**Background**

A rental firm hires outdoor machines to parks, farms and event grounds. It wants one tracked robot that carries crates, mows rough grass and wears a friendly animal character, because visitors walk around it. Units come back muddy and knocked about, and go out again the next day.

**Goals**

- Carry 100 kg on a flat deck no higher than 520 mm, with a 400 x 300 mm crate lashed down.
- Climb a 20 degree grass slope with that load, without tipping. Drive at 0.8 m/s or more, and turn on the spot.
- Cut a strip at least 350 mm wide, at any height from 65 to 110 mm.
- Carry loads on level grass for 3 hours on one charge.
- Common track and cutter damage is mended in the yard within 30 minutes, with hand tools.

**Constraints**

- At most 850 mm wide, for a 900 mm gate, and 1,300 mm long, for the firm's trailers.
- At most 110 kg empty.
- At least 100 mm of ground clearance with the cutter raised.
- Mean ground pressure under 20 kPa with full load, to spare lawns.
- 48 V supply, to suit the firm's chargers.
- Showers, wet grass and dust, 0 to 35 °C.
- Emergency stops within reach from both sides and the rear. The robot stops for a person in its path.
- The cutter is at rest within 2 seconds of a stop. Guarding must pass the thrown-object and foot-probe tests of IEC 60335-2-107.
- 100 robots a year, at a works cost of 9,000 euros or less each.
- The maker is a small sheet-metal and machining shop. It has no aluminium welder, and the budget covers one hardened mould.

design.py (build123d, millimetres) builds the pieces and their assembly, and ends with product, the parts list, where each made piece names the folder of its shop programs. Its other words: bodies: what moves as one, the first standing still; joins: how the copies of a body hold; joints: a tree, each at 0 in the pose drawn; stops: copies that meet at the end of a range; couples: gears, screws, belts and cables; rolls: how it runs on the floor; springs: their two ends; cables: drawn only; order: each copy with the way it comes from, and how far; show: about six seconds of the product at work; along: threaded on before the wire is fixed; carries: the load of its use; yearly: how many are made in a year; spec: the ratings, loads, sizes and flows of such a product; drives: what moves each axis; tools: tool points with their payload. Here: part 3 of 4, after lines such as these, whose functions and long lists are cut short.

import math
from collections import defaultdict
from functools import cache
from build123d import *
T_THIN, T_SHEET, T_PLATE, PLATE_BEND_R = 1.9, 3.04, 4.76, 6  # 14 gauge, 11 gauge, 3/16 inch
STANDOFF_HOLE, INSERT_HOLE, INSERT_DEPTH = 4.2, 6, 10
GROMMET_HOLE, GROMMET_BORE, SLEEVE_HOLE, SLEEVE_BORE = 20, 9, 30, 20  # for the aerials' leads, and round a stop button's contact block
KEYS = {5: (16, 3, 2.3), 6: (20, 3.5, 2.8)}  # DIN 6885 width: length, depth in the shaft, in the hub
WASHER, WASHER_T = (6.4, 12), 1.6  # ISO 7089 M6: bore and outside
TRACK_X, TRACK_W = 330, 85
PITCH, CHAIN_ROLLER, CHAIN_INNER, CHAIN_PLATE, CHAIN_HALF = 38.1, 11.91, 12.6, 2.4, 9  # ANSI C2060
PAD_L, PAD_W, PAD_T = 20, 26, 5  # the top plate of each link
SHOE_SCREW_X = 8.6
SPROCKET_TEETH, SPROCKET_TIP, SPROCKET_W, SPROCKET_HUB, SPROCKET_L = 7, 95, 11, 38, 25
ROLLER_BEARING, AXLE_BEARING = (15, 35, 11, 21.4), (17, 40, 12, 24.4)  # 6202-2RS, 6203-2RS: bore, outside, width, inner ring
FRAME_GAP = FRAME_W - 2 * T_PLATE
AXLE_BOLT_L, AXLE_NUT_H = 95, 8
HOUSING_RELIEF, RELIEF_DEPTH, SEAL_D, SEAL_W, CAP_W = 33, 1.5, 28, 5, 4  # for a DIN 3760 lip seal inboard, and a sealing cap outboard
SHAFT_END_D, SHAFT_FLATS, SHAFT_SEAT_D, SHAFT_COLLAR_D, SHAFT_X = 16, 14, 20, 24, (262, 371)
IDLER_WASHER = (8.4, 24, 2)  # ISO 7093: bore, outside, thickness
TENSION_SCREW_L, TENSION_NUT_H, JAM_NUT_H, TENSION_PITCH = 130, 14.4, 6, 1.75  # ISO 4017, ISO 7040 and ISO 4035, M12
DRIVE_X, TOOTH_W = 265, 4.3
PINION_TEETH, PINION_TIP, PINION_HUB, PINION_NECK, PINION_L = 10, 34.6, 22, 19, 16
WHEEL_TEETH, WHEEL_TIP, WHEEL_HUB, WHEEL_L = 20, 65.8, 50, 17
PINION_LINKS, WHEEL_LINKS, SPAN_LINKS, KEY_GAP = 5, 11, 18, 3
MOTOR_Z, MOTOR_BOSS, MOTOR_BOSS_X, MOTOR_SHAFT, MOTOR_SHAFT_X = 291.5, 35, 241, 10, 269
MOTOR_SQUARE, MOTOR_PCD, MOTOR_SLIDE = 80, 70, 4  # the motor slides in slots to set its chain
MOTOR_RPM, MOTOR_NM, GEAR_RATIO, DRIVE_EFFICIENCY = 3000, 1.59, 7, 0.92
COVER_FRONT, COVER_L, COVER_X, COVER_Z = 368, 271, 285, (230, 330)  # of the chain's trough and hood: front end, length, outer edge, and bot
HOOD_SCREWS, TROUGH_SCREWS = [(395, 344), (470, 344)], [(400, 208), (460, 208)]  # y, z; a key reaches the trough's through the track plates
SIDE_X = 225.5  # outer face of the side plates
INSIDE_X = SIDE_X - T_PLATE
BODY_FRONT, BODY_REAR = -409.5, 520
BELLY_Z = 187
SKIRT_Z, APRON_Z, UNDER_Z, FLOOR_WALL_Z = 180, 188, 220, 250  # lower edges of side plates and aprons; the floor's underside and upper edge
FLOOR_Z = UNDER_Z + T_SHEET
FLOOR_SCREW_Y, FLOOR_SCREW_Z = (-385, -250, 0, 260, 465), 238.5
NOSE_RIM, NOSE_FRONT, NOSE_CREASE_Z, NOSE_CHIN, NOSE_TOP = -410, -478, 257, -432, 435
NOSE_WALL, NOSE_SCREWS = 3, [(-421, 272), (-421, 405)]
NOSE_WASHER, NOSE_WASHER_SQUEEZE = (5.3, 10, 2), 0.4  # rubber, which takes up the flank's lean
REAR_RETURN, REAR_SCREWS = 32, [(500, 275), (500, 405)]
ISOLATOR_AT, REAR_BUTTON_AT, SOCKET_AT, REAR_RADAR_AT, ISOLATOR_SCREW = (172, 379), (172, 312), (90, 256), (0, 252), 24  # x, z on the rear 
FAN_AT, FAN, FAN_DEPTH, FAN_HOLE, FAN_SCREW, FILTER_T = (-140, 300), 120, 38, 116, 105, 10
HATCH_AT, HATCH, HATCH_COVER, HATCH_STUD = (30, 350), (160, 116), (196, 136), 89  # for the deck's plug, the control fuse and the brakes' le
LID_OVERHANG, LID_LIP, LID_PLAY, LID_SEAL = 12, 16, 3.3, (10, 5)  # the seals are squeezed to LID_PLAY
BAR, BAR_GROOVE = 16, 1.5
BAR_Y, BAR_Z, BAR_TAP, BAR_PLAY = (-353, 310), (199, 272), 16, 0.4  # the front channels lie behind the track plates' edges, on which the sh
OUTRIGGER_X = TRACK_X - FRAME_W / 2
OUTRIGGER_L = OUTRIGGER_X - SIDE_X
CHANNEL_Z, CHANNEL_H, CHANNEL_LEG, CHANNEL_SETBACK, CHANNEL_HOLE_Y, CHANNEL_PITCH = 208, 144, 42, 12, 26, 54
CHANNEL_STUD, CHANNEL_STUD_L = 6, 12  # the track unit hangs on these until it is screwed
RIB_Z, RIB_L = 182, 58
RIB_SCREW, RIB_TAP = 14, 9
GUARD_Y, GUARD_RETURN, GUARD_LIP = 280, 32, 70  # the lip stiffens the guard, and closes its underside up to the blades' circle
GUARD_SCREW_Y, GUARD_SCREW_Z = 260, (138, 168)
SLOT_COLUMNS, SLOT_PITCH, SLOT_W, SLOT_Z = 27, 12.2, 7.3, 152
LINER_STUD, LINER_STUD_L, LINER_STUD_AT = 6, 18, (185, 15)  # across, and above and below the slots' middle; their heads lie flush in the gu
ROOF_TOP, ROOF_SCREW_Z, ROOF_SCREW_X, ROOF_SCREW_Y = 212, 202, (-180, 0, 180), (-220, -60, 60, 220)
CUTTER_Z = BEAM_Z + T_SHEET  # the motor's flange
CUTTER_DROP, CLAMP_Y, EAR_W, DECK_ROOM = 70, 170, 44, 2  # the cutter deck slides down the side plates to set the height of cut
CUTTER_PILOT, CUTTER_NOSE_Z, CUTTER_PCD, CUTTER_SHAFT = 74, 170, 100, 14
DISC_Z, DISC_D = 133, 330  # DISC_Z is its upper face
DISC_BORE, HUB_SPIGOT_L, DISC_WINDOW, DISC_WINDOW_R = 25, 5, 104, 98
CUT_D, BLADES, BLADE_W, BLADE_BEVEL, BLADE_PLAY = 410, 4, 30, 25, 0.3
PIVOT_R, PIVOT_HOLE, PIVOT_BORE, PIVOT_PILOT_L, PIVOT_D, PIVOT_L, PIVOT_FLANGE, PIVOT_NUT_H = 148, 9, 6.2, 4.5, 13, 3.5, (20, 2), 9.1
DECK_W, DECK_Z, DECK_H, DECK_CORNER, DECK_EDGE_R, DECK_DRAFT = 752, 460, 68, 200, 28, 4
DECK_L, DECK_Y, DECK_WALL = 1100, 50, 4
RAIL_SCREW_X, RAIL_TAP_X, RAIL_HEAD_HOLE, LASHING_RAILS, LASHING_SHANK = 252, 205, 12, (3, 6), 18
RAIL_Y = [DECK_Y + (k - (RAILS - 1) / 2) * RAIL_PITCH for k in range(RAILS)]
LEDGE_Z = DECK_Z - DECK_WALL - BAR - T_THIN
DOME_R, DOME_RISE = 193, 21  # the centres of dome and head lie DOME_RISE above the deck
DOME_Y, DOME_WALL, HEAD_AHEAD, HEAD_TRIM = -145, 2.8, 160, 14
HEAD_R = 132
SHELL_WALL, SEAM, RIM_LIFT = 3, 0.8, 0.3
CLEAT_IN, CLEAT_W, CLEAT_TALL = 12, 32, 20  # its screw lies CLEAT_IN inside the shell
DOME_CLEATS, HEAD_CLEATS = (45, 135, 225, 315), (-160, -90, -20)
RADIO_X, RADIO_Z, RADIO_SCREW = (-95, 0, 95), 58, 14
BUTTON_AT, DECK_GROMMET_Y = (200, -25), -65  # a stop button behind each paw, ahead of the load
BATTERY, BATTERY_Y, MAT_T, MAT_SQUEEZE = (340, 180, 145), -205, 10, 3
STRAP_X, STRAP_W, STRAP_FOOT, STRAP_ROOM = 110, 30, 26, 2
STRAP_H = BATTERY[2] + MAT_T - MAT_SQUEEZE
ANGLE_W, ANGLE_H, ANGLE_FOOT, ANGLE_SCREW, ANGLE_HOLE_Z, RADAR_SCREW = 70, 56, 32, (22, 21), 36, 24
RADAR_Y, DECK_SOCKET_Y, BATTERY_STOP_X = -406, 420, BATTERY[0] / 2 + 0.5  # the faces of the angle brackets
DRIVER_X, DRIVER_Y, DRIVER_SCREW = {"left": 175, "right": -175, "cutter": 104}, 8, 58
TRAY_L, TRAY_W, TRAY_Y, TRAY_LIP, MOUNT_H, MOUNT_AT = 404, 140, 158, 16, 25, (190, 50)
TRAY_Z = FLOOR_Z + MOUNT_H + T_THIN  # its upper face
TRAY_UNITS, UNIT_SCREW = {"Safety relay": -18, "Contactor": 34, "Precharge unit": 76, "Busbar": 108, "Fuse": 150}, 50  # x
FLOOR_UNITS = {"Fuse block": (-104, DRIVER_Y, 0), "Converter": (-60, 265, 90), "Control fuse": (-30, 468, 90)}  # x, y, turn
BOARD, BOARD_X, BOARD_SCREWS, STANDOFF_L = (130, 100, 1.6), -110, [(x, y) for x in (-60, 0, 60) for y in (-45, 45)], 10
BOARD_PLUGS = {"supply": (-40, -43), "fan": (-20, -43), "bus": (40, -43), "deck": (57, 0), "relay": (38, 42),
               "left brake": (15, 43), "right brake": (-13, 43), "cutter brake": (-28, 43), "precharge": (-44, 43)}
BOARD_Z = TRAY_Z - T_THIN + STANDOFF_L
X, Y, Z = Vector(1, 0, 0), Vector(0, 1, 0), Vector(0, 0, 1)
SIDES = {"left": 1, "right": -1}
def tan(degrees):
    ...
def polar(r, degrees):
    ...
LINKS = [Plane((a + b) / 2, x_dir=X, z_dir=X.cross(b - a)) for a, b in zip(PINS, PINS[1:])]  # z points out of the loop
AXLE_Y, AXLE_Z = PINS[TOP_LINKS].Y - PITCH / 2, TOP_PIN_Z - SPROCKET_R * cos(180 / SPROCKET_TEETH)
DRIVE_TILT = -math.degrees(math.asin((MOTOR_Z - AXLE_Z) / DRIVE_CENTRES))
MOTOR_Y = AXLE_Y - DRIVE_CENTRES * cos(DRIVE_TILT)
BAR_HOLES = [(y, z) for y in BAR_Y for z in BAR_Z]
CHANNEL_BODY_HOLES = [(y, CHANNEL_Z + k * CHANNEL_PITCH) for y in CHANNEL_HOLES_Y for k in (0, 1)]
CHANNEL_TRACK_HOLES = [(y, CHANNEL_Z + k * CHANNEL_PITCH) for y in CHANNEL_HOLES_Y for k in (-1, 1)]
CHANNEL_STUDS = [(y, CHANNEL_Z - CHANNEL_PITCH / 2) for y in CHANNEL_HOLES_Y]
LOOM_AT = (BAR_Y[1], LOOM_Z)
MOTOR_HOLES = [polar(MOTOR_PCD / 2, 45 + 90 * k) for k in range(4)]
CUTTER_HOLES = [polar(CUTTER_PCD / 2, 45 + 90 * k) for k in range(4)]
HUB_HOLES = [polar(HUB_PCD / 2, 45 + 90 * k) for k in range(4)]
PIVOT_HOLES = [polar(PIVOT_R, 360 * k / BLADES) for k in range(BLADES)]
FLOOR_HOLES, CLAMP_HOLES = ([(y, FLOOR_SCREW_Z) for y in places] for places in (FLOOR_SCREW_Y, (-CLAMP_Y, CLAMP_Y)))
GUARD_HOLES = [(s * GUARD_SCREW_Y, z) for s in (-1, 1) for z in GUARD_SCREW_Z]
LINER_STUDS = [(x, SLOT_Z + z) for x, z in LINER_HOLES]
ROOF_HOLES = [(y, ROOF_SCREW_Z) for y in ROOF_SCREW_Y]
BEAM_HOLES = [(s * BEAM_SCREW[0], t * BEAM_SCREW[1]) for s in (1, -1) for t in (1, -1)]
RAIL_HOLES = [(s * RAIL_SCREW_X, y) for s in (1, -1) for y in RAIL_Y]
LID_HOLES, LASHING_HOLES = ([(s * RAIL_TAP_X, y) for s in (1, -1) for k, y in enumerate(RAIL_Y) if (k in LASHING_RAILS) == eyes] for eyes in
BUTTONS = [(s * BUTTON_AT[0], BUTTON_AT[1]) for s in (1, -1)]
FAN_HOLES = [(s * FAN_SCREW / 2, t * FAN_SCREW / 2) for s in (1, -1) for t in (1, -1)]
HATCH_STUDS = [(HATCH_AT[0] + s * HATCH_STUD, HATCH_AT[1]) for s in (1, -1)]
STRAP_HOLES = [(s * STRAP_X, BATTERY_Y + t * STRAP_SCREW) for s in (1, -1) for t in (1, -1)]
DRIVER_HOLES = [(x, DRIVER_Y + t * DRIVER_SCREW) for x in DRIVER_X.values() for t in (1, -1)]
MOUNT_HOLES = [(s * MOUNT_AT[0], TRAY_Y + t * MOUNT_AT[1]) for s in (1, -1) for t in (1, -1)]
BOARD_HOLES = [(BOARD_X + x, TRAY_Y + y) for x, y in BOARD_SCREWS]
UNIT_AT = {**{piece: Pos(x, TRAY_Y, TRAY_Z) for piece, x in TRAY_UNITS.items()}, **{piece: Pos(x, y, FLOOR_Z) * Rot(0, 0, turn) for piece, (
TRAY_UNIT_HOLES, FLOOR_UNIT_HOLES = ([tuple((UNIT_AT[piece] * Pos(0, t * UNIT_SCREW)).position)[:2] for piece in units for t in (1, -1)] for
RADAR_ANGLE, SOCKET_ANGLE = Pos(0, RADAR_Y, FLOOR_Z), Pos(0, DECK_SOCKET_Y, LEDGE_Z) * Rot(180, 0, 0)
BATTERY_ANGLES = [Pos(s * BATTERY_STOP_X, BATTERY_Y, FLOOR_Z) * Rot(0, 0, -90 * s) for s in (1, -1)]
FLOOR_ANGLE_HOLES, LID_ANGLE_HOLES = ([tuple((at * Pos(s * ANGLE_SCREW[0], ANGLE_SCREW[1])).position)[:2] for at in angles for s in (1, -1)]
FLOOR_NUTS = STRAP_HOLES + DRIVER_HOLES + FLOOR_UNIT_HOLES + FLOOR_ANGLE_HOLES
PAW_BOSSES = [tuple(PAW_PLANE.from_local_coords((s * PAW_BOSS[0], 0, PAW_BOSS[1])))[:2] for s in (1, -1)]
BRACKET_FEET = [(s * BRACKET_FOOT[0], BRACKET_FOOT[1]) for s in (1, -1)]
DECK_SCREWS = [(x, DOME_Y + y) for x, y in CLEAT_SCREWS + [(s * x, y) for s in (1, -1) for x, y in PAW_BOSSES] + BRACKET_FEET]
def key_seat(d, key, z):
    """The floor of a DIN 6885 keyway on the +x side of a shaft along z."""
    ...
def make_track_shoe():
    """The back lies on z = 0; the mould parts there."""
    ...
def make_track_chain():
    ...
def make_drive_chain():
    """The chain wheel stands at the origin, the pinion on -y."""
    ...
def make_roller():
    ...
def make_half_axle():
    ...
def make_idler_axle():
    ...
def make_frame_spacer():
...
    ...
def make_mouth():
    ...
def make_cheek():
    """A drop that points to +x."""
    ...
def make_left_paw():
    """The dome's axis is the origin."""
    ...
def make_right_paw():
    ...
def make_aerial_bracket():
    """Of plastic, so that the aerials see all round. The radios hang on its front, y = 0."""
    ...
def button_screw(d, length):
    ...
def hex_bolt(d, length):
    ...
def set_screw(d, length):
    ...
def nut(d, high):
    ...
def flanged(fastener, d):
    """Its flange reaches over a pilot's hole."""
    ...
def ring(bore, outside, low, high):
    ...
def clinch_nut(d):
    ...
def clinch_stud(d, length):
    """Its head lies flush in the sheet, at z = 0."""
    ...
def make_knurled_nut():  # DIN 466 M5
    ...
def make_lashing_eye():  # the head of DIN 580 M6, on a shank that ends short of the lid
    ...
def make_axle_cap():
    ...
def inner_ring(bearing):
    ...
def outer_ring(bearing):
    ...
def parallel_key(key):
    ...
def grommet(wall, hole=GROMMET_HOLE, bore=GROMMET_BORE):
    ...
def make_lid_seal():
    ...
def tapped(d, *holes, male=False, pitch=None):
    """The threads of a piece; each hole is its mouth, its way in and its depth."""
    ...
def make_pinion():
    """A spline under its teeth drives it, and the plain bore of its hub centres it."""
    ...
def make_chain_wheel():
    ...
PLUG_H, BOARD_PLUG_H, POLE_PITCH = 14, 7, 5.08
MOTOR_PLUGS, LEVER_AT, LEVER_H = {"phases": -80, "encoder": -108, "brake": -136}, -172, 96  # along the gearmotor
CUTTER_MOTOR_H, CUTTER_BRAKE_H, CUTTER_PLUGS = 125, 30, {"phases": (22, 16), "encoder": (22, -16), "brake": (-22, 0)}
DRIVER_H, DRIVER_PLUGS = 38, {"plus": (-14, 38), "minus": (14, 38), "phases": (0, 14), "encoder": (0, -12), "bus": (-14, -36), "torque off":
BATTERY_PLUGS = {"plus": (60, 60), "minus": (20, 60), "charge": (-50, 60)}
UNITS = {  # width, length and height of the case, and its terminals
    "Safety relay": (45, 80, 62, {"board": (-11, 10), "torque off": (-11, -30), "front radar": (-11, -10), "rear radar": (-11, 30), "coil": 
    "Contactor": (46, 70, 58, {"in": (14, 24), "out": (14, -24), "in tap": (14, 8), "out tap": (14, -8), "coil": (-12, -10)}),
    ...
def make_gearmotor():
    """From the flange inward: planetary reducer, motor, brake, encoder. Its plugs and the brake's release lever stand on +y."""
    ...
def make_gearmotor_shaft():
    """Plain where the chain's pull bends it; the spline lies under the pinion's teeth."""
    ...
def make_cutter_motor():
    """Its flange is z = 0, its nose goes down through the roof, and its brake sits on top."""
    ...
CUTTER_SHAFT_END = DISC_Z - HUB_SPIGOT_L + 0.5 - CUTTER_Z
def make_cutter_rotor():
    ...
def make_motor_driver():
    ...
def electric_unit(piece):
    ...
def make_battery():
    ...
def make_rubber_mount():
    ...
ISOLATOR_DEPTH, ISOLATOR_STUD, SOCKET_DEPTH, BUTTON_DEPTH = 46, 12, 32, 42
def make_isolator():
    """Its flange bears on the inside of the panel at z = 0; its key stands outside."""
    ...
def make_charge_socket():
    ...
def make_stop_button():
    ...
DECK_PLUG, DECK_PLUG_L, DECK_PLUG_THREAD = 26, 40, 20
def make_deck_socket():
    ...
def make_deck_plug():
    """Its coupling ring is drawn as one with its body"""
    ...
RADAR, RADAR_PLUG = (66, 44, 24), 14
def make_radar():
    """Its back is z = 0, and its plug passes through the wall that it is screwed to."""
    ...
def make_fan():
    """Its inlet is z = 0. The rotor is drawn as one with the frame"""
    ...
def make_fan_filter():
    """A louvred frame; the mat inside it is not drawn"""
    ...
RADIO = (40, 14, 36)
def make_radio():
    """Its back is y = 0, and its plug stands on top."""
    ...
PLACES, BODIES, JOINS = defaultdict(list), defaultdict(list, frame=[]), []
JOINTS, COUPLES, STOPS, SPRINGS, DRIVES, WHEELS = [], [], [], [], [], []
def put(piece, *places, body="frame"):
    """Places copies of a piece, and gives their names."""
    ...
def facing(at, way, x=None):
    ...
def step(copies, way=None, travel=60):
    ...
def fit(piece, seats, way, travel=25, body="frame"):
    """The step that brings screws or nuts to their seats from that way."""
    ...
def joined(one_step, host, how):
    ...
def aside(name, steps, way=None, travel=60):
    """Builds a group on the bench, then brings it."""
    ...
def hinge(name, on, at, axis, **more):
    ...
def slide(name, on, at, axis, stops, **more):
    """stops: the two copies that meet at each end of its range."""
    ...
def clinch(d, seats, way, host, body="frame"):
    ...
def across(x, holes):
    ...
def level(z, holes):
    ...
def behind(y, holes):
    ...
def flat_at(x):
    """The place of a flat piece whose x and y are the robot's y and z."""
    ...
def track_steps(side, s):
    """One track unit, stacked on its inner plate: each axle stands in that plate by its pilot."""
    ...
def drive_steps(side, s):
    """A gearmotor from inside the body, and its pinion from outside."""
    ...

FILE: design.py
def channel_steps(k, s):
    """An outrigger channel with its nuts, its stud and its rib."""
    x, y, holes = s * (SIDE_X + OUTRIGGER_L / 2), BAR_Y[k] + CHANNEL_SETBACK, slice(2 * k, 2 * k + 2)
    channel, leg = put("Outrigger channel", Pos(x, y, CHANNEL_Z)), s * (OUTRIGGER_X - T_SHEET)
    return [step(channel), clinch(6, across(s * (SIDE_X + T_SHEET), CHANNEL_BODY_HOLES[holes]), X * s, channel), clinch(6, across(leg, CHANNEL_TRACK_HOLES[holes]), -X * s, channel),
            joined(step(put("Hanger stud", facing((leg, *CHANNEL_STUDS[k]), X * s)), -X * s, 15), channel, "press"),
            step(put("Channel rib", Pos(x, y - BAR / 2, RIB_Z)), -Y), fit("Screw M5x10", [(x + t * RIB_SCREW, y + T_SHEET, RIB_Z) for t in (1, -1)], Y)]


def hull_steps():
    """The floor, the side plates with their channels, the cross bar, and the outrigger bars through their square holes."""
    floor = put("Floor", Pos())
    steps = aside("floor", [step(floor), clinch(5, level(UNDER_Z, FLOOR_NUTS), -Z, floor), *[clinch(6, across(s * (INSIDE_X - T_SHEET), FLOOR_HOLES + CLAMP_HOLES), -X * s, floor) for s in (1, -1)]])
    for side, s in SIDES.items():
        plate = put(f"{side.title()} side plate", Pos())
        bench = [step(plate), clinch(5, across(s * INSIDE_X, NOSE_SCREWS + HOOD_SCREWS + TROUGH_SCREWS), -X * s, plate), clinch(6, [(s * RAIL_SCREW_X, y, LEDGE_Z - T_PLATE) for y in RAIL_Y], -Z, plate)]
        for k in range(len(BAR_Y)):
            bench += aside(f"{side} channel {k + 1}", channel_steps(k, s), X * s)
        bench.append(fit("Screw M6x16", across(s * INSIDE_X, CHANNEL_BODY_HOLES), -X * s))
        if side == "left":
            bench += [step(put("Cross bar", Pos(0, *LOOM_AT)), -X), fit("Screw M6x16", across(SIDE_X, [LOOM_AT]), X)]
        steps += aside(f"{side} side", bench, X * s) + [fit("Screw M6x16", across(s * SIDE_X, FLOOR_HOLES + [LOOM_AT] * (side == "right")), X * s)]
    return steps + [step(put("Outrigger bar", *[Pos(0, *at) for at in BAR_HOLES]), X, 2 * OUTRIGGER_X)]


def cutter_steps():
    """The cutter deck is built on the bench, and raised into the body from below."""
    deck, under = "cutter deck", DISC_Z - T_PLATE
    roof, beam = put("Cutter roof", Pos(), body=deck), put("Motor beam", Pos(), body=deck)
    steps = [step(roof)]
    for s in (1, -1):
        steps += [clinch(5, across(s * (SIDE_X - T_THIN), ROOF_HOLES), -X * s, roof, deck), clinch(5, [(x, s * (GUARD_Y - 2 * T_THIN), ROOF_SCREW_Z) for x in ROOF_SCREW_X], -Y * s, roof, deck)]
    steps += aside("motor beam", [step(beam), clinch(6, level(CUTTER_Z, BEAM_HOLES), Z, beam, deck)], Z) + [fit("Screw M6x12", level(BELLY_Z, BEAM_HOLES), -Z, body=deck)]
    for end, t in (("front", -1), ("rear", 1)):
        guard = put("Slotted guard", Pos(0, t * GUARD_Y, 0) * Rot(0, 0, 90 + 90 * t), body=deck)
        nuts = [clinch(6, [(s * (SIDE_X - T_THIN), t * GUARD_SCREW_Y, z) for z in GUARD_SCREW_Z], -X * s, guard, deck) for s in (1, -1)]
        studs = joined(step(put("Liner stud", *[facing(at, -Y * t) for at in behind(t * GUARD_Y, LINER_STUDS)], body=deck), Y * t, 25), guard, "press")
        liner = step(put("Guard liner", facing((0, t * (GUARD_Y - T_THIN), SLOT_Z), -Y * t, X), body=deck), -Y * t, 80)
        lock_nuts = fit("Lock nut M6", behind(t * (GUARD_Y - T_THIN - T_PLATE), LINER_STUDS), -Y * t, body=deck)  # only snug, so that the liner can slide as it warms
        steps += aside(f"{end} guard", [step(guard), *nuts, studs, liner, lock_nuts], Y * t, 80) + [fit("Screw M5x10", [(x, t * GUARD_Y, ROOF_SCREW_Z) for x in ROOF_SCREW_X], Y * t, body=deck)]
    for s in (1, -1):
        face, cheek = s * (SIDE_X + T_SHEET), put("Guard cheek", flat_at(min(s * SIDE_X, s * (SIDE_X + T_SHEET))), body=deck)
        steps += [step(cheek, X * s), fit("Screw M6x12", across(face, GUARD_HOLES), X * s, body=deck), fit("Screw M5x10", across(face, ROOF_HOLES), X * s, body=deck)]

    unit = put("Cutter motor", Pos(0, 0, CUTTER_Z), body=deck) + put("Cutter rotor", Pos(0, 0, CUTTER_Z), body="cutter")
    disc = [step(put("Cutter disc", Pos(0, 0, under), body="cutter"))]
    for k, at in enumerate(PIVOT_HOLES):
        pivot, blade = put("Blade pivot", Pos(*at, under), body="cutter"), put("Blade", Pos(*at, under - PIVOT_L) * Rot(0, 0, 360 * k / BLADES), body=f"blade {k + 1}")
        disc += aside(f"blade {k + 1}", [step(pivot), step(blade, Z, 20)], -Z, 20)
    disc += [fit("Screw M6x25", level(under - PIVOT_L - PIVOT_FLANGE[1], PIVOT_HOLES), -Z, 30, "cutter"), fit("Lock nut M6", level(DISC_Z, PIVOT_HOLES), Z, body="cutter"),
             step(put("Cutter hub", Pos(0, 0, DISC_Z), body="cutter"), Z), fit("Screw M6x12", level(under, HUB_HOLES), -Z, body="cutter")]
    steps += [step(unit, Z, 100), fit("Screw M6x16", level(BELLY_Z, CUTTER_HOLES), -Z, body=deck),
              step(put("Key 5x5x16", key_seat(CUTTER_SHAFT, 5, DISC_Z + CUTTER_KEY_Z).location, body="cutter"), X, 15),
              *aside("cutter disc", disc, -Z), fit("Hub washer", [(0, 0, DISC_Z - HUB_SPIGOT_L)], -Z, body="cutter"),
              fit("Screw M5x12", [(0, 0, DISC_Z - HUB_SPIGOT_L - 3)], -Z, body="cutter")]
    steps = aside(deck, steps, -Z, 200)
    for s in (1, -1):
        steps += [fit("Washer M6", across(s * (SIDE_X + T_SHEET), CLAMP_HOLES), X * s), fit("Clamp bolt", across(s * (SIDE_X + T_SHEET + WASHER_T), CLAMP_HOLES), X * s)]
    washer, bolt = (one["put"][0] for one in steps[-2:])
    slide(deck, "frame", (0, 0, FLOOR_SCREW_Z), Z, {-CUTTER_DROP: [bolt, cheek[0]], 0: [bolt, cheek[0]]}, holds_by=[washer, cheek[0]])
    hinge("cutter", deck, (0, 0, DISC_Z), Z)
    DRIVES.append({"joint": "cutter", "by": unit, "rated": 2.5, "peak": 5, "speed": 6 * MOTOR_RPM, "brake": True})
    for k, at in enumerate(PIVOT_HOLES):
        hinge(f"blade {k + 1}", "cutter", (*at, under), Z, holds_by="load")
    return steps

def electric_steps():
    tray, z = put("Electronics tray", Pos(0, TRAY_Y, TRAY_Z)), FLOOR_Z + ANGLE_HOLE_Z
    bench = [step(tray), clinch(5, level(TRAY_Z - T_THIN, TRAY_UNIT_HOLES), -Z, tray), joined(fit("Standoff", level(TRAY_Z - T_THIN, BOARD_HOLES), Z), tray, "press"),
             step(put("Control board", Pos(BOARD_X, TRAY_Y, BOARD_Z)), Z), fit("Screw M3x8", level(BOARD_Z + BOARD[2], BOARD_HOLES), Z),
             step([put(piece, UNIT_AT[piece])[0] for piece in TRAY_UNITS], Z), fit("Screw M5x10", level(TRAY_Z + 4, TRAY_UNIT_HOLES), Z)]
    radar = [step(put("Angle bracket", RADAR_ANGLE)), step(put("Radar", facing((0, RADAR_Y, z), -Y, X)), -Y), fit("Screw M5x10", [(s * RADAR_SCREW, RADAR_Y + T_SHEET, z) for s in (1, -1)], Y)]
    return [step(put("Rubber mount", *[Pos(*at, FLOOR_Z) for at in MOUNT_HOLES]), Z, 260), fit("Screw M5x10", level(UNDER_Z, MOUNT_HOLES), -Z),
            *aside("electronics", bench, Z, 250), fit("Screw M5x10", level(TRAY_Z, MOUNT_HOLES), Z),
            step(put("Motor driver", *[Pos(x, DRIVER_Y, FLOOR_Z) for x in DRIVER_X.values()]) + [put(piece, UNIT_AT[piece])[0] for piece in FLOOR_UNITS], Z, 260),
            fit("Screw M5x10", level(FLOOR_Z + 4, DRIVER_HOLES + FLOOR_UNIT_HOLES), Z),
            *aside("front radar", radar, Z, 260), step(put("Angle bracket", *BATTERY_ANGLES), Z, 260), fit("Screw M5x10", level(FLOOR_Z + T_SHEET, FLOOR_ANGLE_HOLES), Z),
            joined(step(put("Battery mat", Pos(0, BATTERY_Y, FLOOR_Z)), Z, 260), ["Floor-1"], "glue"),
            step(put("Battery", Pos(0, BATTERY_Y, FLOOR_Z + MAT_T - MAT_SQUEEZE)), Z, 260),
            step(put("Battery strap", *[Pos(s * STRAP_X, BATTERY_Y, FLOOR_Z) for s in (1, -1)]), Z, 260), fit("Screw M5x10", level(FLOOR_Z + T_THIN, STRAP_HOLES), Z)]


def cover_steps():
    panel, inside = put("Rear panel", Pos(0, BODY_REAR, 0)), BODY_REAR - T_THIN
    (ix, iz), (rx, rz), (fx, fz) = ISOLATOR_AT, REAR_RADAR_AT, FAN_AT
    bench = [step(panel), *[clinch(5, across(s * (INSIDE_X - T_THIN), REAR_SCREWS), -X * s, panel) for s in (1, -1)],
             joined(step(put("Hatch stud", *[facing(at, Y) for at in behind(inside, HATCH_STUDS)]), -Y, 15), panel, "press"),
             step(put("Isolator", facing((ix, inside, iz), Y, X)), -Y), fit("Screw M5x10", [(ix + s * ISOLATOR_SCREW, BODY_REAR, iz) for s in (1, -1)], Y),
             fit("Charge socket", behind(BODY_REAR, [SOCKET_AT]), Y, 50), fit("Stop button", behind(BODY_REAR, [REAR_BUTTON_AT]), Y, 60), fit("Panel nut", behind(inside, [SOCKET_AT, REAR_BUTTON_AT]), -Y, 60),
             step(put("Radar", facing((rx, BODY_REAR, rz), Y, X)), Y), fit("Screw M5x10", [(rx + s * RADAR_SCREW, inside, rz) for s in (1, -1)], -Y),
             step(put("Fan", facing((fx, inside, fz), Y, X)), -Y), step(put("Fan filter", facing((fx, BODY_REAR, fz), Y, X)), Y),
             fit("Screw M4x20", [(fx + x, BODY_REAR + FILTER_T, fz + z) for x, z in FAN_HOLES], Y)]
    steps = aside("rear panel", bench, Y, 100) + [fit("Screw M5x10", across(s * SIDE_X, REAR_SCREWS), X * s) for s in (1, -1)] + [step(put("Nose cover", Pos()), -Y)]
    for s in (1, -1):
        for piece, out in (("Sealing washer", 0), ("Screw M5x16", NOSE_WASHER[2])):
            steps.append(fit(piece, [(s * (nose_x(y) - NOSE_WASHER_SQUEEZE + out), y, z) for y, z in NOSE_SCREWS], X * s))
    for side, s in SIDES.items():  # each trough comes in from behind, and is raised round its chain
        steps += [{"put": put(f"{side.title()} chain trough", Pos()), "path": [(0, 0, -100), (0, 300, 0)]}, fit("Screw M5x10", across(s * (SIDE_X + T_THIN), TROUGH_SCREWS), X * s)]
    return steps


def with_inserts(host, seats):
    return [step(host), joined(fit("Insert M5", seats, -Z, 15), host, "press")]  # the knurled inserts are melted in


def shell_steps(piece, at, r, angles):
    """A formed shell, and the cleats by which it is screwed to the deck."""
    shell = put(piece, at)
    steps = [step(shell)]
    for angle in angles:
        place = at * Rot(0, 0, angle)
        cleat = put(f"{piece} cleat", place)
        JOINS.append([cleat[0], shell[0], "glue"])
        steps += aside(cleat[0].lower(), with_inserts(cleat, [(place * Pos(r - CLEAT_IN, 0, 0)).position]), -Z, 30)
    return steps


def lid_steps():
    """The lid with its seals, its grommets, and the socket in which all of the deck's leads end."""
    sheet, socket = put("Body lid", Pos(0, 0, LEDGE_Z)), Vector(0, DECK_SOCKET_Y, LEDGE_Z - ANGLE_HOLE_Z)
    seats = (((0, NOSE_RIM - LID_SEAL[0] / 2 - 1, LEDGE_Z), Z), ((0, BODY_REAR + LID_PLAY, LEDGE_Z - LID_LIP + LID_SEAL[0] / 2 + 1), Y))  # over the nose, and inside the lip
    seals = [joined(step(put("Lid seal", facing(at, way, X)), -way, 20), sheet, "glue") for at, way in seats]
    bracket = [step(put("Angle bracket", SOCKET_ANGLE)), fit("Deck socket", [socket], Y, 50), fit("Panel nut", [socket - Y * T_SHEET], -Y, 40)]
    return [step(sheet), clinch(5, level(LEDGE_Z + T_THIN, LID_ANGLE_HOLES), Z, sheet), *seals, fit("Lid grommet", [(0, DECK_GROMMET_Y, LEDGE_Z)], Z), fit("Button grommet", level(LEDGE_Z, BUTTONS), Z),
            *aside("deck socket", bracket, -Z), fit("Screw M5x10", level(LEDGE_Z - T_SHEET, LID_ANGLE_HOLES), -Z)]


def deck_steps():
    """Deck, character and lid are wired on the bench and go on as one; then a single plug is mated through the hatch."""
    deck, centre, under = put("Deck", Pos(0, DECK_Y, DECK_Z)), Pos(0, DOME_Y, DECK_Z), DECK_Z - DECK_WALL
    rails = [put(piece, *[Pos(0, y, under - BAR / 2) for y in places]) for piece, places in (("Deck rail", RAIL_Y[1:-1]), ("End rail", (RAIL_Y[0], RAIL_Y[-1])))]
    steps = [step(deck), joined(step(sum(rails, []), -Z, 80), deck, "glue"),  # an elastic polyurethane bead 2 thick lets the deck expand; it is drawn as a face
             fit("Stop button", level(DECK_Z, BUTTONS), Z, 60), fit("Panel nut", level(under, BUTTONS), -Z, 70), fit("Deck grommet", [(0, DECK_GROMMET_Y, under)], Z),
             step(put("Lashing eye", *[Pos(*at, DECK_Z) for at in LASHING_HOLES]), Z, 30)]

    radios = [put(piece, centre * Pos(x, 0, RADIO_Z))[0] for piece, x in zip(("Ranging aerial", "Remote receiver", "Ranging aerial"), RADIO_X)]
    steps += aside("aerials", [*with_inserts(put("Aerial bracket", centre), [(x, DOME_Y + y, DECK_Z) for x, y in BRACKET_FEET]), step(radios, -Y),
                               fit("Screw M3x8", [(x + s * RADIO_SCREW, DOME_Y + SHELL_WALL, DECK_Z + RADIO_Z) for x in RADIO_X for s in (1, -1)], Y)], Z)
    steps += aside("dome", shell_steps("Dome", centre, DOME_R, DOME_CLEATS), Z, 130)

    at = centre * Pos(0, -HEAD_AHEAD, 0)
    bench = shell_steps("Head", at, HEAD_R, HEAD_CLEATS)
    for piece, places in (("Eye", EYES), ("Mouth", [MOUTH]), ("Cheek", CHEEKS)):
        bench += [joined(step(put(piece, at * place), Plane(place).z_dir, 15), bench[0]["put"], "glue") for place in places]
    steps += aside("head", bench, -Y, 150)
    for side, s in SIDES.items():
        steps += aside(f"{side} paw", with_inserts(put(f"{side.title()} paw", centre), [(s * x, DOME_Y + y, DECK_Z) for x, y in PAW_BOSSES]), X * s, 120)
    steps += [fit("Screw M5x12", level(under, DECK_SCREWS), -Z), *aside("lid", lid_steps(), -Z, 80), fit("Screw M6x12", level(LEDGE_Z, LID_HOLES), -Z)]
    cover = put("Hatch cover", facing((HATCH_AT[0], BODY_REAR, HATCH_AT[1]), Y, X))
    return [{"group": "top", "steps": steps}, {"put": ["@top"], "path": [(0, LID_PLAY, 0), (0, 0, 120)]}, fit("Screw M6x30", level(under, RAIL_HOLES), Z, 40),
            {"put": put("Deck plug", facing((0, DECK_SOCKET_Y + 3, LEDGE_Z - ANGLE_HOLE_Z), Y)), "path": [(0, 20, 0), (0, 0, -50), (0, 180, 0)]},
            {"put": cover, "path": [(0, 60, 0), (0, 0, -40), (0, 60, 0)]}, fit("Knurled nut", behind(BODY_REAR + T_THIN, HATCH_STUDS), Y, 100)]


def assembly_order():
    steps = hull_steps()
    for side, s in SIDES.items():
        drive, pinion = drive_steps(side, s)
        track, wheel = track_steps(side, s)
        chain = put("Drive chain", Pos(s * DRIVE_X, AXLE_Y, AXLE_Z) * Rot(DRIVE_TILT, 0, 0))
        COUPLES.append({"follows": f"{side} motor shaft", "drive": f"{side} sprocket", "between": [pinion, wheel], "belt": chain[0]})
        hood = put("Chain hood", Pos(s * SIDE_X, COVER_FRONT + COVER_L / 2, COVER_Z[1]) * Rot(0, 0, 90 - 90 * s))
        steps += drive + [step(hood, X * s), fit("Screw M5x10", across(s * (SIDE_X + T_THIN), HOOD_SCREWS), X * s)]
        steps += aside(f"{side} track", track, X * s, 80)
        steps += [fit("Screw M6x16", across(s * (TRACK_X - FRAME_GAP / 2), CHANNEL_TRACK_HOLES + BAR_HOLES), X * s, 110), {"put": chain, "in_place": "wound"}]
    return steps + electric_steps() + cutter_steps() + cover_steps() + deck_steps()


ORDER = assembly_order()


# ================================================================ harness
def cable(d, colour, *corners, body="frame"):
    """Straight runs between the corners, and bends of a little over three diameters. All but its first plug moves with the body."""
    points, ways = [Vector(p) for p in corners], [(Vector(b) - Vector(a)).normalized() for a, b in zip(corners, corners[1:])]
    through = []
    for p, a, b in zip(points[1:], ways, ways[1:]):
        reach = 3.4 * d * tan(a.get_angle(b) / 2)
        through += [(p - a * reach, a), (p + b * reach, b)] if reach > 0.1 else [(p, a)]
    return {"d": d, "finish": f"{colour} rubber", "through": [["frame", tuple(points[0]), tuple(ways[0])], *([body, tuple(p), tuple(way)] for p, way in through + [(points[-1], ways[-1])])]}


def above(p, z):
    return Vector(p.X, p.Y, z)


def lead(d, colour, start, end, z, *by, body="frame"):
    """Up from one plug, along at the height z, and down to another."""
    return cable(d, colour, start, above(start, z), *level(z, by), above(end, z), end, body=body)


def harness():
    def plugs(origin, height, places):
        return {name: (origin * Pos(*at, height)).position for name, at in places.items()}

    battery = plugs(Pos(0, BATTERY_Y, FLOOR_Z), STRAP_H + PLUG_H, BATTERY_PLUGS)
    left, right, middle = (plugs(Pos(x, DRIVER_Y, FLOOR_Z), DRIVER_H + PLUG_H, DRIVER_PLUGS) for x in DRIVER_X.values())
    relay, contactor, precharge, busbar, fuse, block, converter, control_fuse = (plugs(UNIT_AT[piece], height + PLUG_H, places) for piece, (_, _, height, places) in UNITS.items())
    board = plugs(Pos(BOARD_X, TRAY_Y, BOARD_Z), BOARD[2] + BOARD_PLUG_H, BOARD_PLUGS)
    left_motor, right_motor = ({name: Vector(s * (INSIDE_X + z), MOTOR_Y, MOTOR_Z + MOTOR_SQUARE / 2 + PLUG_H) for name, z in MOTOR_PLUGS.items()} for s in SIDES.values())
    cutter = plugs(Pos(0, 0, CUTTER_Z), CUTTER_MOTOR_H + CUTTER_BRAKE_H + PLUG_H, CUTTER_PLUGS)
    inside, pole, pair = BODY_REAR - T_THIN, X * POLE_PITCH / 2, X * 3
    live, switched = (Vector(ISOLATOR_AT[0] + s * ISOLATOR_STUD, inside - ISOLATOR_DEPTH, ISOLATOR_AT[1]) for s in (1, -1))
    socket, button, rear_radar = (Vector(x, BODY_REAR - depth, z) for (x, z), depth in ((SOCKET_AT, SOCKET_DEPTH), (REAR_BUTTON_AT, BUTTON_DEPTH), (REAR_RADAR_AT, RADAR_PLUG)))
    front_radar, fan, tap = Vector(0, RADAR_Y + RADAR_PLUG, FLOOR_Z + ANGLE_HOLE_Z), Vector(FAN_AT[0] + 45, inside - FAN_DEPTH / 2, FAN_AT[1] + FAN / 2), switched + Vector(-6, 8)
    deck_socket, deck_plug = (Vector(0, DECK_SOCKET_Y + y, LEDGE_Z - ANGLE_HOLE_Z) for y in (-SOCKET_DEPTH, 3 + DECK_PLUG_L))
    cables = [
        cable(8, "red", fuse["out"], above(fuse["out"], live.Z), live - Y * 180, live),
        cable(8, "red", switched, switched - Y * 180, above(contactor["in"], live.Z), contactor["in"]),
        cable(4, "red", tap, tap - X * 24, above(tap - X * 24, 290), above(control_fuse["in"], 290), control_fuse["in"]),
        cable(6, "orange", socket, socket - Y * 22, (16, socket.Y - 22, socket.Z), (16, 250, socket.Z), (16, 250, 411), above(battery["charge"], 411), battery["charge"]),
        cable(4, "yellow", rear_radar, (0, 286, rear_radar.Z), (0, 286, 342), above(relay["rear radar"], 342), relay["rear radar"]),
        cable(4, "yellow", front_radar, (0, -335, front_radar.Z), (0, -335, 385), (0, -170, 385), (-64, 0, 385), above(relay["front radar"], 385), relay["front radar"]),
        cable(5, "yellow", button, button - Y * 18, (16, button.Y - 18, button.Z), (16, 340, button.Z), (16, 290, 348), (4, 215, 348), above(relay["button"], 348), relay["button"]),
        cable(5, "yellow", deck_plug + pair, deck_plug + pair + Y * 26, above(deck_plug + pair + Y * 26, 352), above(relay["deck"], 352), relay["deck"]),
        cable(6, "grey", deck_plug - pair, deck_plug - pair + Y * 26, above(deck_plug - pair + Y * 26, 352), (-20, 330, 352), above(board["deck"], 352), board["deck"]),
        lead(8, "red", battery["plus"], fuse["in"], 417),
        lead(8, "black", battery["minus"], busbar["battery"], 417),
        lead(8, "red", contactor["out"], block["in"], 350),
        lead(3, "red", contactor["in tap"], precharge["in"], 333),
        lead(3, "red", contactor["out tap"], precharge["out"], 333),
        lead(4, "grey", relay["coil"], contactor["coil"], 341),
        lead(8, "orange", left["phases"], left_motor["phases"], 387),
        lead(8, "orange", right["phases"], right_motor["phases"], 379),
        lead(8, "orange", middle["phases"], cutter["phases"], 389, body="cutter deck"),
        lead(6, "grey", board["relay"], relay["board"], 358),
        lead(5, "red", block["right"], right["plus"], 293),
        lead(5, "red", block["cutter"], middle["plus"], 293, (-60, 70)),
        lead(5, "red", block["left"], left["plus"], 300, (-30, 70)),
        lead(5, "black", busbar["cutter"], middle["minus"], 314, (120, 120)),
        lead(5, "black", busbar["left"], left["minus"], 298),
        lead(5, "black", busbar["right"], right["minus"], 325),
        lead(5, "grey", left["encoder"], left_motor["encoder"], 386, (140, 140)),
        lead(5, "grey", right["encoder"], right_motor["encoder"], 383),
        lead(5, "grey", middle["encoder"], cutter["encoder"], 379, body="cutter deck"),
        lead(4, "red", control_fuse["out"], converter["plus"], 284, (-10, 430)),
        lead(4, "black", converter["minus"], busbar["converter"], 295),
        lead(3, "red", converter["out"] - pole, board["supply"] - pole, 280),
        lead(3, "black", converter["out"] + pole, board["supply"] + pole, 280),
        lead(4, "grey", board["precharge"], precharge["board"], 311, (-90, 220)),
        lead(2, "red", board["fan"] - X * 1.25, fan - X * 2.5, 376, (-132, 210)),
        lead(2, "black", board["fan"] + X * 1.25, fan + X * 2.5, 376, (-129, 210)),
        lead(4, "blue", board["left brake"], left_motor["brake"], 377),
        lead(4, "blue", board["right brake"], right_motor["brake"], 377, (-80, 230)),
        lead(4, "blue", board["cutter brake"], cutter["brake"], 380, body="cutter deck"),
        lead(4, "violet", board["bus"], right["bus"] - pair, 298, (-160, 0)),
        lead(4, "violet", right["bus"] + pair, middle["bus"] - pair, 290, (0, -70)),
        lead(4, "violet", middle["bus"] + pair, left["bus"], 290, (120, -20)),
        lead(4, "yellow", relay["torque off"], right["torque off"] - pair, 344),
        lead(4, "yellow", right["torque off"] + pair, middle["torque off"] - pair, 294, (0, -70)),
        lead(4, "yellow", middle["torque off"] + pair, left["torque off"], 294),
    ]
    for x, angle, lane, z in zip(RADIO_X, (150, 270, 30), (-4.5, 0, 4.5), (422, 418, 422)):  # the deck's leads stay with it, and end in its socket
        plug, hole = Vector(x, DOME_Y - RADIO[1] / 2, DECK_Z + RADIO_Z + RADIO[2] / 2 + 8), Vector(*polar(2.35, angle)) + Y * DECK_GROMMET_Y
        end = deck_socket + Vector(lane, 0, 3)
        cables.append(cable(4, "grey", plug, plug + Z * 18, above(hole, plug.Z + 18), above(hole, z), (lane, 290, z), end - Y * 40, end))
    for x, y in BUTTONS:
        end = deck_socket + Vector(math.copysign(3, x), 0, -3)
        cables.append(cable(5, "yellow", (x, y, DECK_Z - BUTTON_DEPTH), (x, y, end.Z), (x, end.Y - 45, end.Z), end - Y * 45, end))
    return cables


def placed(piece, shape):
    return [place * shape for place in PLACES[piece]]


if __name__ == "__main__":
    assembly = Compound(children=[
        *placed("Floor", make_floor()),  # Floor
        *placed("Left side plate", make_left_side_plate()),  # Left side plate
        *placed("Right side plate", make_right_side_plate()),  # Right side plate
        *placed("Cross bar", make_cross_bar()),  # Cross bar
        *placed("Outrigger bar", make_outrigger_bar()),  # Outrigger bar
        *placed("Outrigger channel", make_outrigger_channel()),  # Outrigger channel
        *placed("Channel rib", make_channel_rib()),  # Channel rib
        *placed("Guard cheek", make_guard_cheek()),  # Guard cheek
        *placed("Slotted guard", make_slotted_guard()),  # Slotted guard
        *placed("Guard liner", make_guard_liner()),  # Guard liner
        *placed("Cutter roof", make_cutter_roof()),  # Cutter roof
        *placed("Motor beam", make_motor_beam()),  # Motor beam
        *placed("Nose cover", make_nose_cover()),  # Nose cover
        *placed("Rear panel", make_rear_panel()),  # Rear panel
        *placed("Hatch cover", make_hatch_cover()),  # Hatch cover
        *placed("Chain hood", make_chain_hood()),  # Chain hood
        *placed("Left chain trough", make_left_chain_trough()),  # Left chain trough
        *placed("Right chain trough", make_right_chain_trough()),  # Right chain trough
        *placed("Body lid", make_body_lid()),  # Body lid
        *placed("Deck", make_deck()),  # Deck
        *placed("Deck rail", make_deck_rail()),  # Deck rail
        *placed("End rail", make_end_rail()),  # End rail
        *placed("Dome", make_dome()),  # Dome
        *placed("Dome cleat", make_dome_cleat()),  # Dome cleat
        *placed("Head", make_head()),  # Head
        *placed("Head cleat", make_head_cleat()),  # Head cleat
        *placed("Left paw", make_left_paw()),  # Left paw
        *placed("Right paw", make_right_paw()),  # Right paw
        *placed("Eye", make_eye()),  # Eye
        *placed("Mouth", make_mouth()),  # Mouth
        *placed("Cheek", make_cheek()),  # Cheek
        *placed("Aerial bracket", make_aerial_bracket()),  # Aerial bracket
        *placed("Inner track plate", make_inner_track_plate()),  # Inner track plate
        *placed("Outer track plate", make_outer_track_plate()),  # Outer track plate
        *placed("Frame spacer", make_frame_spacer()),  # Frame spacer
        *placed("Bearing housing", make_bearing_housing()),  # Bearing housing
        *placed("Drive shaft", make_drive_shaft()),  # Drive shaft
        *placed("Track sprocket", make_track_sprocket()),  # Track sprocket
        *placed("Sprocket spacer", make_sprocket_spacer()),  # Sprocket spacer
        *placed("Roller", make_roller()),  # Roller
        *placed("Half axle", make_half_axle()),  # Half axle
        *placed("Idler axle", make_idler_axle()),  # Idler axle
        *placed("Idler slider", make_idler_slider()),  # Idler slider
        *placed("Tension fork", make_tension_fork()),  # Tension fork
        *placed("Tension block", make_tension_block()),  # Tension block
        *placed("Spring guide", make_spring_guide()),  # Spring guide
        *placed("Recoil spring", make_recoil_spring()),  # Recoil spring
        *placed("Track shoe", make_track_shoe()),  # Track shoe
        *placed("Cutter hub", make_cutter_hub()),  # Cutter hub
        *placed("Cutter disc", make_cutter_disc()),  # Cutter disc
        *placed("Blade", make_blade()),  # Blade
        *placed("Blade pivot", make_blade_pivot()),  # Blade pivot
        *placed("Battery strap", make_battery_strap()),  # Battery strap
        *placed("Battery mat", make_battery_mat()),  # Battery mat
        *placed("Angle bracket", make_angle_bracket()),  # Angle bracket
        *placed("Electronics tray", make_electronics_tray()),  # Electronics tray
        *placed("Control board", make_control_board()),  # Control board
        *placed("Track chain", make_track_chain()),  # Track chain
        *placed("Drive chain", make_drive_chain()),  # Drive chain
        *placed("Pinion", make_pinion()),  # Pinion
        *placed("Chain wheel", make_chain_wheel()),  # Chain wheel
        *placed("Gearmotor", make_gearmotor()),  # Gearmotor
        *placed("Gearmotor shaft", make_gearmotor_shaft()),  # Gearmotor shaft
        *placed("Cutter motor", make_cutter_motor()),  # Cutter motor
        *placed("Cutter rotor", make_cutter_rotor()),  # Cutter rotor
        *placed("Motor driver", make_motor_driver()),  # Motor driver
        *placed("Battery", make_battery()),  # Battery
        *placed("Safety relay", electric_unit("Safety relay")),  # Safety relay
        *placed("Contactor", electric_unit("Contactor")),  # Contactor
        *placed("Busbar", electric_unit("Busbar")),  # Busbar
        *placed("Fuse", electric_unit("Fuse")),  # Fuse
        *placed("Control fuse", electric_unit("Control fuse")),  # Control fuse
        *placed("Precharge unit", electric_unit("Precharge unit")),  # Precharge unit
        *placed("Fuse block", electric_unit("Fuse block")),  # Fuse block
        *placed("Converter", electric_unit("Converter")),  # Converter
        *placed("Isolator", make_isolator()),  # Isolator
        *placed("Charge socket", make_charge_socket()),  # Charge socket
        *placed("Stop button", make_stop_button()),  # Stop button
        *placed("Radar", make_radar()),  # Radar
        *placed("Fan", make_fan()),  # Fan
        *placed("Fan filter", make_fan_filter()),  # Fan filter
        *placed("Deck socket", make_deck_socket()),  # Deck socket
        *placed("Deck plug", make_deck_plug()),  # Deck plug
        *placed("Ranging aerial", make_radio()),  # Ranging aerial
        *placed("Remote receiver", make_radio()),  # Remote receiver
        *placed("Rubber mount", make_rubber_mount()),  # Rubber mount
        *placed("Lid seal", make_lid_seal()),  # Lid seal
        *placed("Lid grommet", grommet(T_THIN)),  # Lid grommet
        *placed("Deck grommet", grommet(DECK_WALL)),  # Deck grommet
        *placed("Button grommet", grommet(T_THIN, SLEEVE_HOLE, SLEEVE_BORE)),  # Button grommet
        *placed("Panel nut", nut(22, 5)),  # Panel nut
        *placed("Roller bearing inner", inner_ring(ROLLER_BEARING)),  # Roller bearing inner
        *placed("Roller bearing outer", outer_ring(ROLLER_BEARING)),  # Roller bearing outer
        *placed("Axle bearing inner", inner_ring(AXLE_BEARING)),  # Axle bearing inner
        *placed("Axle bearing outer", outer_ring(AXLE_BEARING)),  # Axle bearing outer
        *placed("Axle seal", ring(AXLE_BEARING[0], SEAL_D, -SEAL_W, 0)),  # Axle seal
        *placed("Axle cap", make_axle_cap()),  # Axle cap
        *placed("Key 5x5x16", parallel_key(5)),  # Key 5x5x16
        *placed("Key 6x6x20", parallel_key(6)),  # Key 6x6x20
        *placed("Axle bolt", flanged(button_screw(8, AXLE_BOLT_L), 8)),  # Axle bolt
        *placed("Axle nut", flanged(nut(8, AXLE_NUT_H), 8)),  # Axle nut
        *placed("Idler bolt", hex_bolt(8, 100)),  # Idler bolt
        *placed("Idler nut", nut(8, 9.2)),  # Idler nut
        *placed("Idler washer", ring(*IDLER_WASHER[:2], 0, IDLER_WASHER[2])),  # Idler washer
        *placed("Tension screw", hex_bolt(12, TENSION_SCREW_L)),  # Tension screw
        *placed("Tension nut", nut(12, TENSION_NUT_H)),  # Tension nut
        *placed("Jam nut", nut(12, JAM_NUT_H)),  # Jam nut
        *placed("Clamp bolt", hex_bolt(6, 20)),  # Clamp bolt
        *placed("Lashing eye", make_lashing_eye()),  # Lashing eye
        *placed("Hanger stud", clinch_stud(CHANNEL_STUD, CHANNEL_STUD_L)),  # Hanger stud
        *placed("Hatch stud", clinch_stud(5, 12)),  # Hatch stud
        *placed("Liner stud", clinch_stud(LINER_STUD, LINER_STUD_L)),  # Liner stud
        *placed("Knurled nut", make_knurled_nut()),  # Knurled nut
        *placed("Shoe screw", button_screw(4, 8)),  # Shoe screw
        *placed("Screw M3x8", button_screw(3, 8)),  # Screw M3x8
        *placed("Screw M4x20", button_screw(4, 20)),  # Screw M4x20
        *placed("Screw M5x10", button_screw(5, 10)),  # Screw M5x10
        *placed("Screw M5x12", button_screw(5, 12)),  # Screw M5x12
        *placed("Screw M5x16", button_screw(5, 16)),  # Screw M5x16
        *placed("Screw M6x12", button_screw(6, 12)),  # Screw M6x12
        *placed("Screw M6x16", button_screw(6, 16)),  # Screw M6x16
        *placed("Screw M6x25", button_screw(6, 25)),  # Screw M6x25
        *placed("Screw M6x30", button_screw(6, 30)),  # Screw M6x30
        *placed("Set screw M4x6", set_screw(4, 6)),  # Set screw M4x6
        *placed("Set screw M6x16", set_screw(6, 16)),  # Set screw M6x16
        *placed("Lock nut M6", flanged(nut(6, PIVOT_NUT_H), 6)),  # Lock nut M6
        *placed("Washer M6", ring(*WASHER, 0, WASHER_T)),  # Washer M6
        *placed("Sealing washer", ring(*NOSE_WASHER[:2], 0, NOSE_WASHER[2])),  # Sealing washer
        *placed("Hub washer", ring(5.3, 24, 0, 3)),  # Hub washer
        *placed("Clinch nut M5", clinch_nut(5)),  # Clinch nut M5
        *placed("Clinch nut M6", clinch_nut(6)),  # Clinch nut M6
        *placed("Insert M5", ring(5, INSERT_HOLE, -8, 0)),  # Insert M5
        *placed("Standoff", ring(3, STANDOFF_HOLE, 0, STANDOFF_L)),  # Standoff
    ])


# ================================================================ the product
def made(piece, material, finish, **more):
    return {piece: {"folder": piece.lower().replace(" ", "_"), "material": material, "finish": finish, **more}}


def bought(name, finish=None, grams=None, **more):
    return {"bought": name, **({"finish": finish} if finish else {}), **({"grams": grams} if grams else {}), **more}


def driven(turns):
    """Both sprockets after so many turns, and the way that the tracks have covered."""
    return {"left sprocket": 360 * turns, "right sprocket": 360 * turns, "roll": turns * SPROCKET_TEETH * PITCH}


STEEL, SHEET_ALU, HARD_ALU, PROFILE, TURNED = "mild steel S235", "aluminium 5052-H32", "aluminium 6061-T6", "aluminium 6063-T6", "free-cutting steel 11SMnPb30"
BLACK, WHITE, ZINC, BLACKENED = "#101010 paint", "#f4f4f4 paint", "zinc steel", "blackened steel"
ALLOY = "alloy steel 42CrMo4"  # quenched and tempered as sold
GEARMOTOR = "brushless geared motor 48 V 500 W 3000 rpm, 7:1, hardened 42CrMo4 shaft with spline DIN 5480 W10, 3 Nm spring brake 12 V 8 W with latching hand release, Hall sensors and encoder"

CUTTER_MOTOR = "brushless flange motor 48 V 800 W 3000 rpm IP65, with 3 Nm spring brake 12 V 8 W and Hall sensors"
ROLLER_BEARINGS, AXLE_BEARINGS = "sealed ball bearing 6202-2RS, 15 x 35 x 11", "sealed ball bearing 6203-2RS, 17 x 40 x 12"

product = {
    "name": "Beauleaf tracked field robot",
    "yearly": 100,
    "pieces": {
        **made("Floor", SHEET_ALU, BLACK),
        **made("Left side plate", SHEET_ALU, BLACK),
        **made("Right side plate", SHEET_ALU, BLACK),
        **made("Cross bar", PROFILE, "aluminium"),
        **made("Outrigger bar", PROFILE, "aluminium"),
        **made("Outrigger channel", SHEET_ALU, BLACK),
        **made("Channel rib", PROFILE, BLACK),
        **made("Guard cheek", SHEET_ALU, "aluminium"),
        **made("Slotted guard", STEEL, BLACK),
        **made("Cutter roof", SHEET_ALU, BLACK),
        **made("Motor beam", STEEL, ZINC),
        **made("Nose cover", "ASA", "#101010 plastic"),
        **made("Rear panel", SHEET_ALU, BLACK),
        **made("Hatch cover", SHEET_ALU, BLACK),
        **made("Chain hood", SHEET_ALU, BLACK),
        **made("Left chain trough", SHEET_ALU, BLACK),
        **made("Right chain trough", SHEET_ALU, BLACK),
        **made("Body lid", SHEET_ALU, "aluminium"),
        **made("Deck", "ASA", "#101010 plastic"),
        **made("Deck rail", PROFILE, "aluminium"),
        **made("End rail", PROFILE, "aluminium"),
        **made("Dome", "ASA", "#08cf3a plastic"),
        **made("Dome cleat", "PA12", "white plastic"),
        **made("Head", "ASA", "#f4f4f4 plastic"),
        **made("Head cleat", "PA12", "white plastic"),
        **made("Left paw", "PA12", WHITE),
        **made("Right paw", "PA12", WHITE),
        **made("Eye", "PA12", "#262626 paint"),
        **made("Mouth", "PA12", "#262626 paint"),
        **made("Cheek", "PA12", "#62c85a paint"),
        **made("Aerial bracket", "PA12", "white plastic"),
        **made("Inner track plate", HARD_ALU, BLACK),
        **made("Outer track plate", HARD_ALU, BLACK),
        **made("Frame spacer", TURNED, ZINC),
        **made("Bearing housing", "steel C45", BLACK),
        **made("Drive shaft", "steel C45", ZINC),
        **made("Track sprocket", ALLOY, BLACKENED),
        **made("Sprocket spacer", TURNED, ZINC),
        **made("Roller", ALLOY, BLACKENED),
        **made("Half axle", TURNED, ZINC),
        **made("Idler axle", TURNED, ZINC),
        **made("Idler slider", "acetal (POM)", "#181818 plastic"),
        **made("Tension fork", STEEL, ZINC),
        **made("Tension block", HARD_ALU, "aluminium"),
        **made("Spring guide", TURNED, ZINC),
        **made("Recoil spring", "spring steel", BLACKENED),
        **made("Track shoe", "PA6-GF30", "#1c1c1c plastic"),
        **made("Cutter hub", "steel C45", ZINC),
        **made("Cutter disc", HARD_ALU, "aluminium"),
        **made("Blade", "steel C45", BLACKENED),
        **made("Blade pivot", ALLOY, BLACKENED),
        **made("Battery strap", STEEL, ZINC),
        **made("Battery mat", "foam", "black rubber"),
        **made("Angle bracket", SHEET_ALU, "aluminium"),
        **made("Electronics tray", SHEET_ALU, "aluminium"),
        **made("Control board", "FR4", "green plastic"),
        **made("Guard liner", "PC", "clear"),  # machine-guard sheet, UV-stabilised and hard-coated as sold
        "Track chain": bought(f"roller chain ANSI C2060 with tapped top plates, {len(LINKS)} links", BLACKENED, 4070, material="steel",
                              threads=tapped(4, *[(link.from_local_coords((t * SHOE_SCREW_X, 0, CHAIN_HALF + PAD_T)), -link.z_dir, PAD_T) for link in LINKS for t in (1, -1)])),
        "Drive chain": bought(f"roller chain ANSI 35, {PINION_LINKS + WHEEL_LINKS + 2 * SPAN_LINKS} links", BLACKENED, 165, material="steel"),
        "Pinion": bought("chain sprocket ANSI 35, 10 teeth, hardened, hub 22 x 16, spline bore DIN 5480 N10 x 0.75 x 12", BLACKENED, 45, material="steel", threads=tapped(4, ((0, PINION_HUB / 2, PINION_L - 4), -Y, (PINION_HUB - MOTOR_SHAFT) / 2))),
        "Chain wheel": bought("chain sprocket ANSI 35, 20 teeth, hub 50 x 17, hexagon bore 14", BLACKENED, 270, material="steel", threads=tapped(6, ((0, WHEEL_HUB / 2, WHEEL_L - 6), -Y, (WHEEL_HUB - SHAFT_FLATS) / 2))),
        "Gearmotor": bought(GEARMOTOR, BLACK, 4400, threads=tapped(6, *[(at, -Z, 12) for at in MOTOR_HOLES])),
        "Gearmotor shaft": bought(GEARMOTOR, BLACKENED, 100, material="steel"),
        "Cutter motor": bought(CUTTER_MOTOR, "dark grey paint", 3200, threads=tapped(6, *[(at, Z, 12) for at in CUTTER_HOLES])),
        "Cutter rotor": bought(CUTTER_MOTOR, "steel", 900, material="steel", threads=tapped(5, ((0, 0, CUTTER_SHAFT_END), Z, 12.5))),
        "Motor driver": bought("brushless motor driver 48 V 40 A peak, CAN, Hall and encoder inputs, two-channel safe torque off", "aluminium", 320),
        "Battery": bought("LiFePO4 battery pack 48 V 25 Ah 100 A peak, with BMS protection and thermistor", "#28508c plastic", 11000),
        "Safety relay": bought("configurable safety relay 12 V, with four two-channel inputs, prompt and delayed outputs, contactor monitoring and monitored reset", "yellow plastic", 250),
        "Contactor": bought("DC contactor 48 V 100 A, coil 12 V 3 W, with mirror contact", "black plastic", 220),
        "Precharge unit": bought("precharge unit 48 V: fuse 2 A, resistor 47 ohm 25 W, relay with coil 12 V 1 W, and a sense output", "dark grey plastic", 90),
        "Busbar": bought("covered busbar 48 V 100 A, five studs", "black plastic", 110),
        "Fuse": bought("bolt-down fuse 58 V 80 A, slow, in a covered holder", "dark grey plastic", 70),
        "Fuse block": bought("covered fuse block 58 V 100 A, with bolt-down fuses of 30, 30 and 40 A", "dark grey plastic", 160),
        "Converter": bought("potted DC-DC converter, 36 to 75 V in, 12 V 100 W out", "aluminium", 280),
        "Control fuse": bought("blade fuse 58 V 5 A in a covered holder", "dark grey plastic", 30),
        "Isolator": bought("battery isolator switch 48 V 100 A IP67, with its panel gasket", "red plastic", 130, threads=tapped(5, *[((s * ISOLATOR_SCREW, 0, 0), -Z, 10) for s in (1, -1)])),
        "Charge socket": bought("charging socket 58 V 10 A IP67, M22, with its panel gasket and cap", "black plastic", 30, threads=tapped(22, ((0, 0, 0), -Z, 16), male=True, pitch=1)),
        "Stop button": bought("emergency stop button 22 mm, latching, 2 NC, IP65", "red plastic", 50, threads=tapped(22, ((0, 0, 0), -Z, 16), male=True, pitch=1)),
        "Radar": bought("safety radar 60 GHz 12 V 3 W IP67, two safe outputs, field 1.5 m", "black plastic", 120, threads=tapped(5, *[((s * RADAR_SCREW, 0, 0), Z, 10) for s in (1, -1)])),
        "Fan": bought("fan 120 x 38, 12 V 6 W, 180 m3/h, IP55, with M4 inserts", "black plastic", 250, threads=tapped(4, *[(at, -Z, 10) for at in FAN_HOLES])),
        "Fan filter": bought("louvred fan filter 120, with mat", "black plastic", 50),
        "Deck socket": bought("keyed circular socket, 19 poles, M22", "black plastic", 35,
                              threads=tapped(22, ((0, 0, 0), -Z, 16), male=True, pitch=1) + tapped(DECK_PLUG_THREAD, ((0, 0, 3), Z, 12), male=True, pitch=1)),
        "Deck plug": bought("keyed circular plug, 19 poles, with coupling ring M20", "black plastic", 35, threads=tapped(DECK_PLUG_THREAD, ((0, 0, 0), Z, 13), pitch=1)),
        "Ranging aerial": bought("ultra-wideband ranging module 5 V 0.2 A, with aerial", "black plastic", 25, threads=tapped(3, *[((s * RADIO_SCREW, 0, 0), -Y, 8) for s in (1, -1)])),
        "Remote receiver": bought("2.4 GHz remote control receiver 5 V 0.1 A", "dark grey plastic", 20, threads=tapped(3, *[((s * RADIO_SCREW, 0, 0), -Y, 8) for s in (1, -1)])),
        "Rubber mount": bought("vibration mount 18 x 25, M5 female at both ends", "black rubber", 12, threads=tapped(5, ((0, 0, 0), Z, 10), ((0, 0, MOUNT_H), -Z, 10))),
        "Lid seal": bought("self-adhesive EPDM foam tape 10 x 5", "black rubber", 4, material="foam"),
        "Lid grommet": bought("slit grommet, bore 9, for a 20 hole in 2 mm", "black rubber", 2, material="rubber EPDM"),
        "Deck grommet": bought("slit grommet, bore 9, for a 20 hole in 4 mm", "black rubber", 3, material="rubber EPDM"),
        "Button grommet": bought("grommet, bore 20, for a 30 hole in 2 mm", "black rubber", 3, material="rubber EPDM"),
        "Panel nut": bought("panel nut M22 x 1", "black plastic", 3, threads=tapped(22, ((0, 0, 0), Z, 5), pitch=1)),
        "Roller bearing inner": bought(ROLLER_BEARINGS, "steel", 14, material="steel"),
        "Roller bearing outer": bought(ROLLER_BEARINGS, "steel", 31, material="steel"),
        "Axle bearing inner": bought(AXLE_BEARINGS, "steel", 20, material="steel"),
        "Axle bearing outer": bought(AXLE_BEARINGS, "steel", 45, material="steel"),
        "Axle seal": bought("lip seal DIN 3760 AS 17 x 28 x 5", "black rubber", 4, material="rubber NBR"),
        "Axle cap": bought("sealing end cap 28 x 4", "black rubber", 5, material="rubber NBR"),
        **{f"Key {key}x{key}x{KEYS[key][0]}": bought(f"parallel key DIN 6885 A {key} x {key} x {KEYS[key][0]}", "steel", material="steel") for key in KEYS},
        # Every screw or nut that has no nylon insert or jam nut goes in with medium thread locker.
        "Axle bolt": bought(f"flanged button head screw ISO 7380-2 M8 x {AXLE_BOLT_L}, 10.9", BLACKENED, material="steel", threads=tapped(8, ((0, 0, 0), -Z, AXLE_BOLT_L), male=True)),
        "Axle nut": bought("flange nut ISO 4161 M8", ZINC, material="steel", threads=tapped(8, ((0, 0, 0), Z, AXLE_NUT_H))),
        "Idler bolt": bought("ISO4017 M8x100", BLACKENED),
        "Idler nut": bought("ISO7040 M8"),
        "Idler washer": bought("large washer ISO 7093 8.4 x 24 x 2", BLACKENED, material="steel"),
        "Tension screw": bought(f"ISO4017 M12x{TENSION_SCREW_L}"),
        "Tension nut": bought("ISO7040 M12"),
        "Jam nut": bought("ISO4035 M12"),
        "Clamp bolt": bought("ISO4017 M6x20"),
        "Lashing eye": bought(f"forged eye bolt M6 x {LASHING_SHANK}", "steel", 45, material="stainless steel 304", threads=tapped(6, ((0, 0, 0), -Z, LASHING_SHANK), male=True)),
        "Hanger stud": bought(f"STUD M{CHANNEL_STUD}x{CHANNEL_STUD_L}"),
        "Hatch stud": bought("STUD M5x12"),
        "Liner stud": bought(f"STUD M{LINER_STUD}x{LINER_STUD_L}", BLACK),  # only its head is painted, to match the guard
        "Knurled nut": bought("DIN466 M5"),
        "Shoe screw": bought("ISO7380 M4x8", BLACKENED),
        **{f"Screw {size}": bought(f"ISO7380 {size}", BLACKENED) for size in ("M3x8", "M4x20", "M5x10", "M5x12", "M5x16", "M6x12", "M6x16", "M6x25", "M6x30")},
        **{f"Set screw {size}": bought(f"ISO4026 {size}", BLACKENED) for size in ("M4x6", "M6x16")},
        "Lock nut M6": bought("flanged nylon-insert nut ISO 7043 M6", ZINC, material="steel", threads=tapped(6, ((0, 0, 0), Z, PIVOT_NUT_H))),
        "Washer M6": bought("ISO7089 M6"),
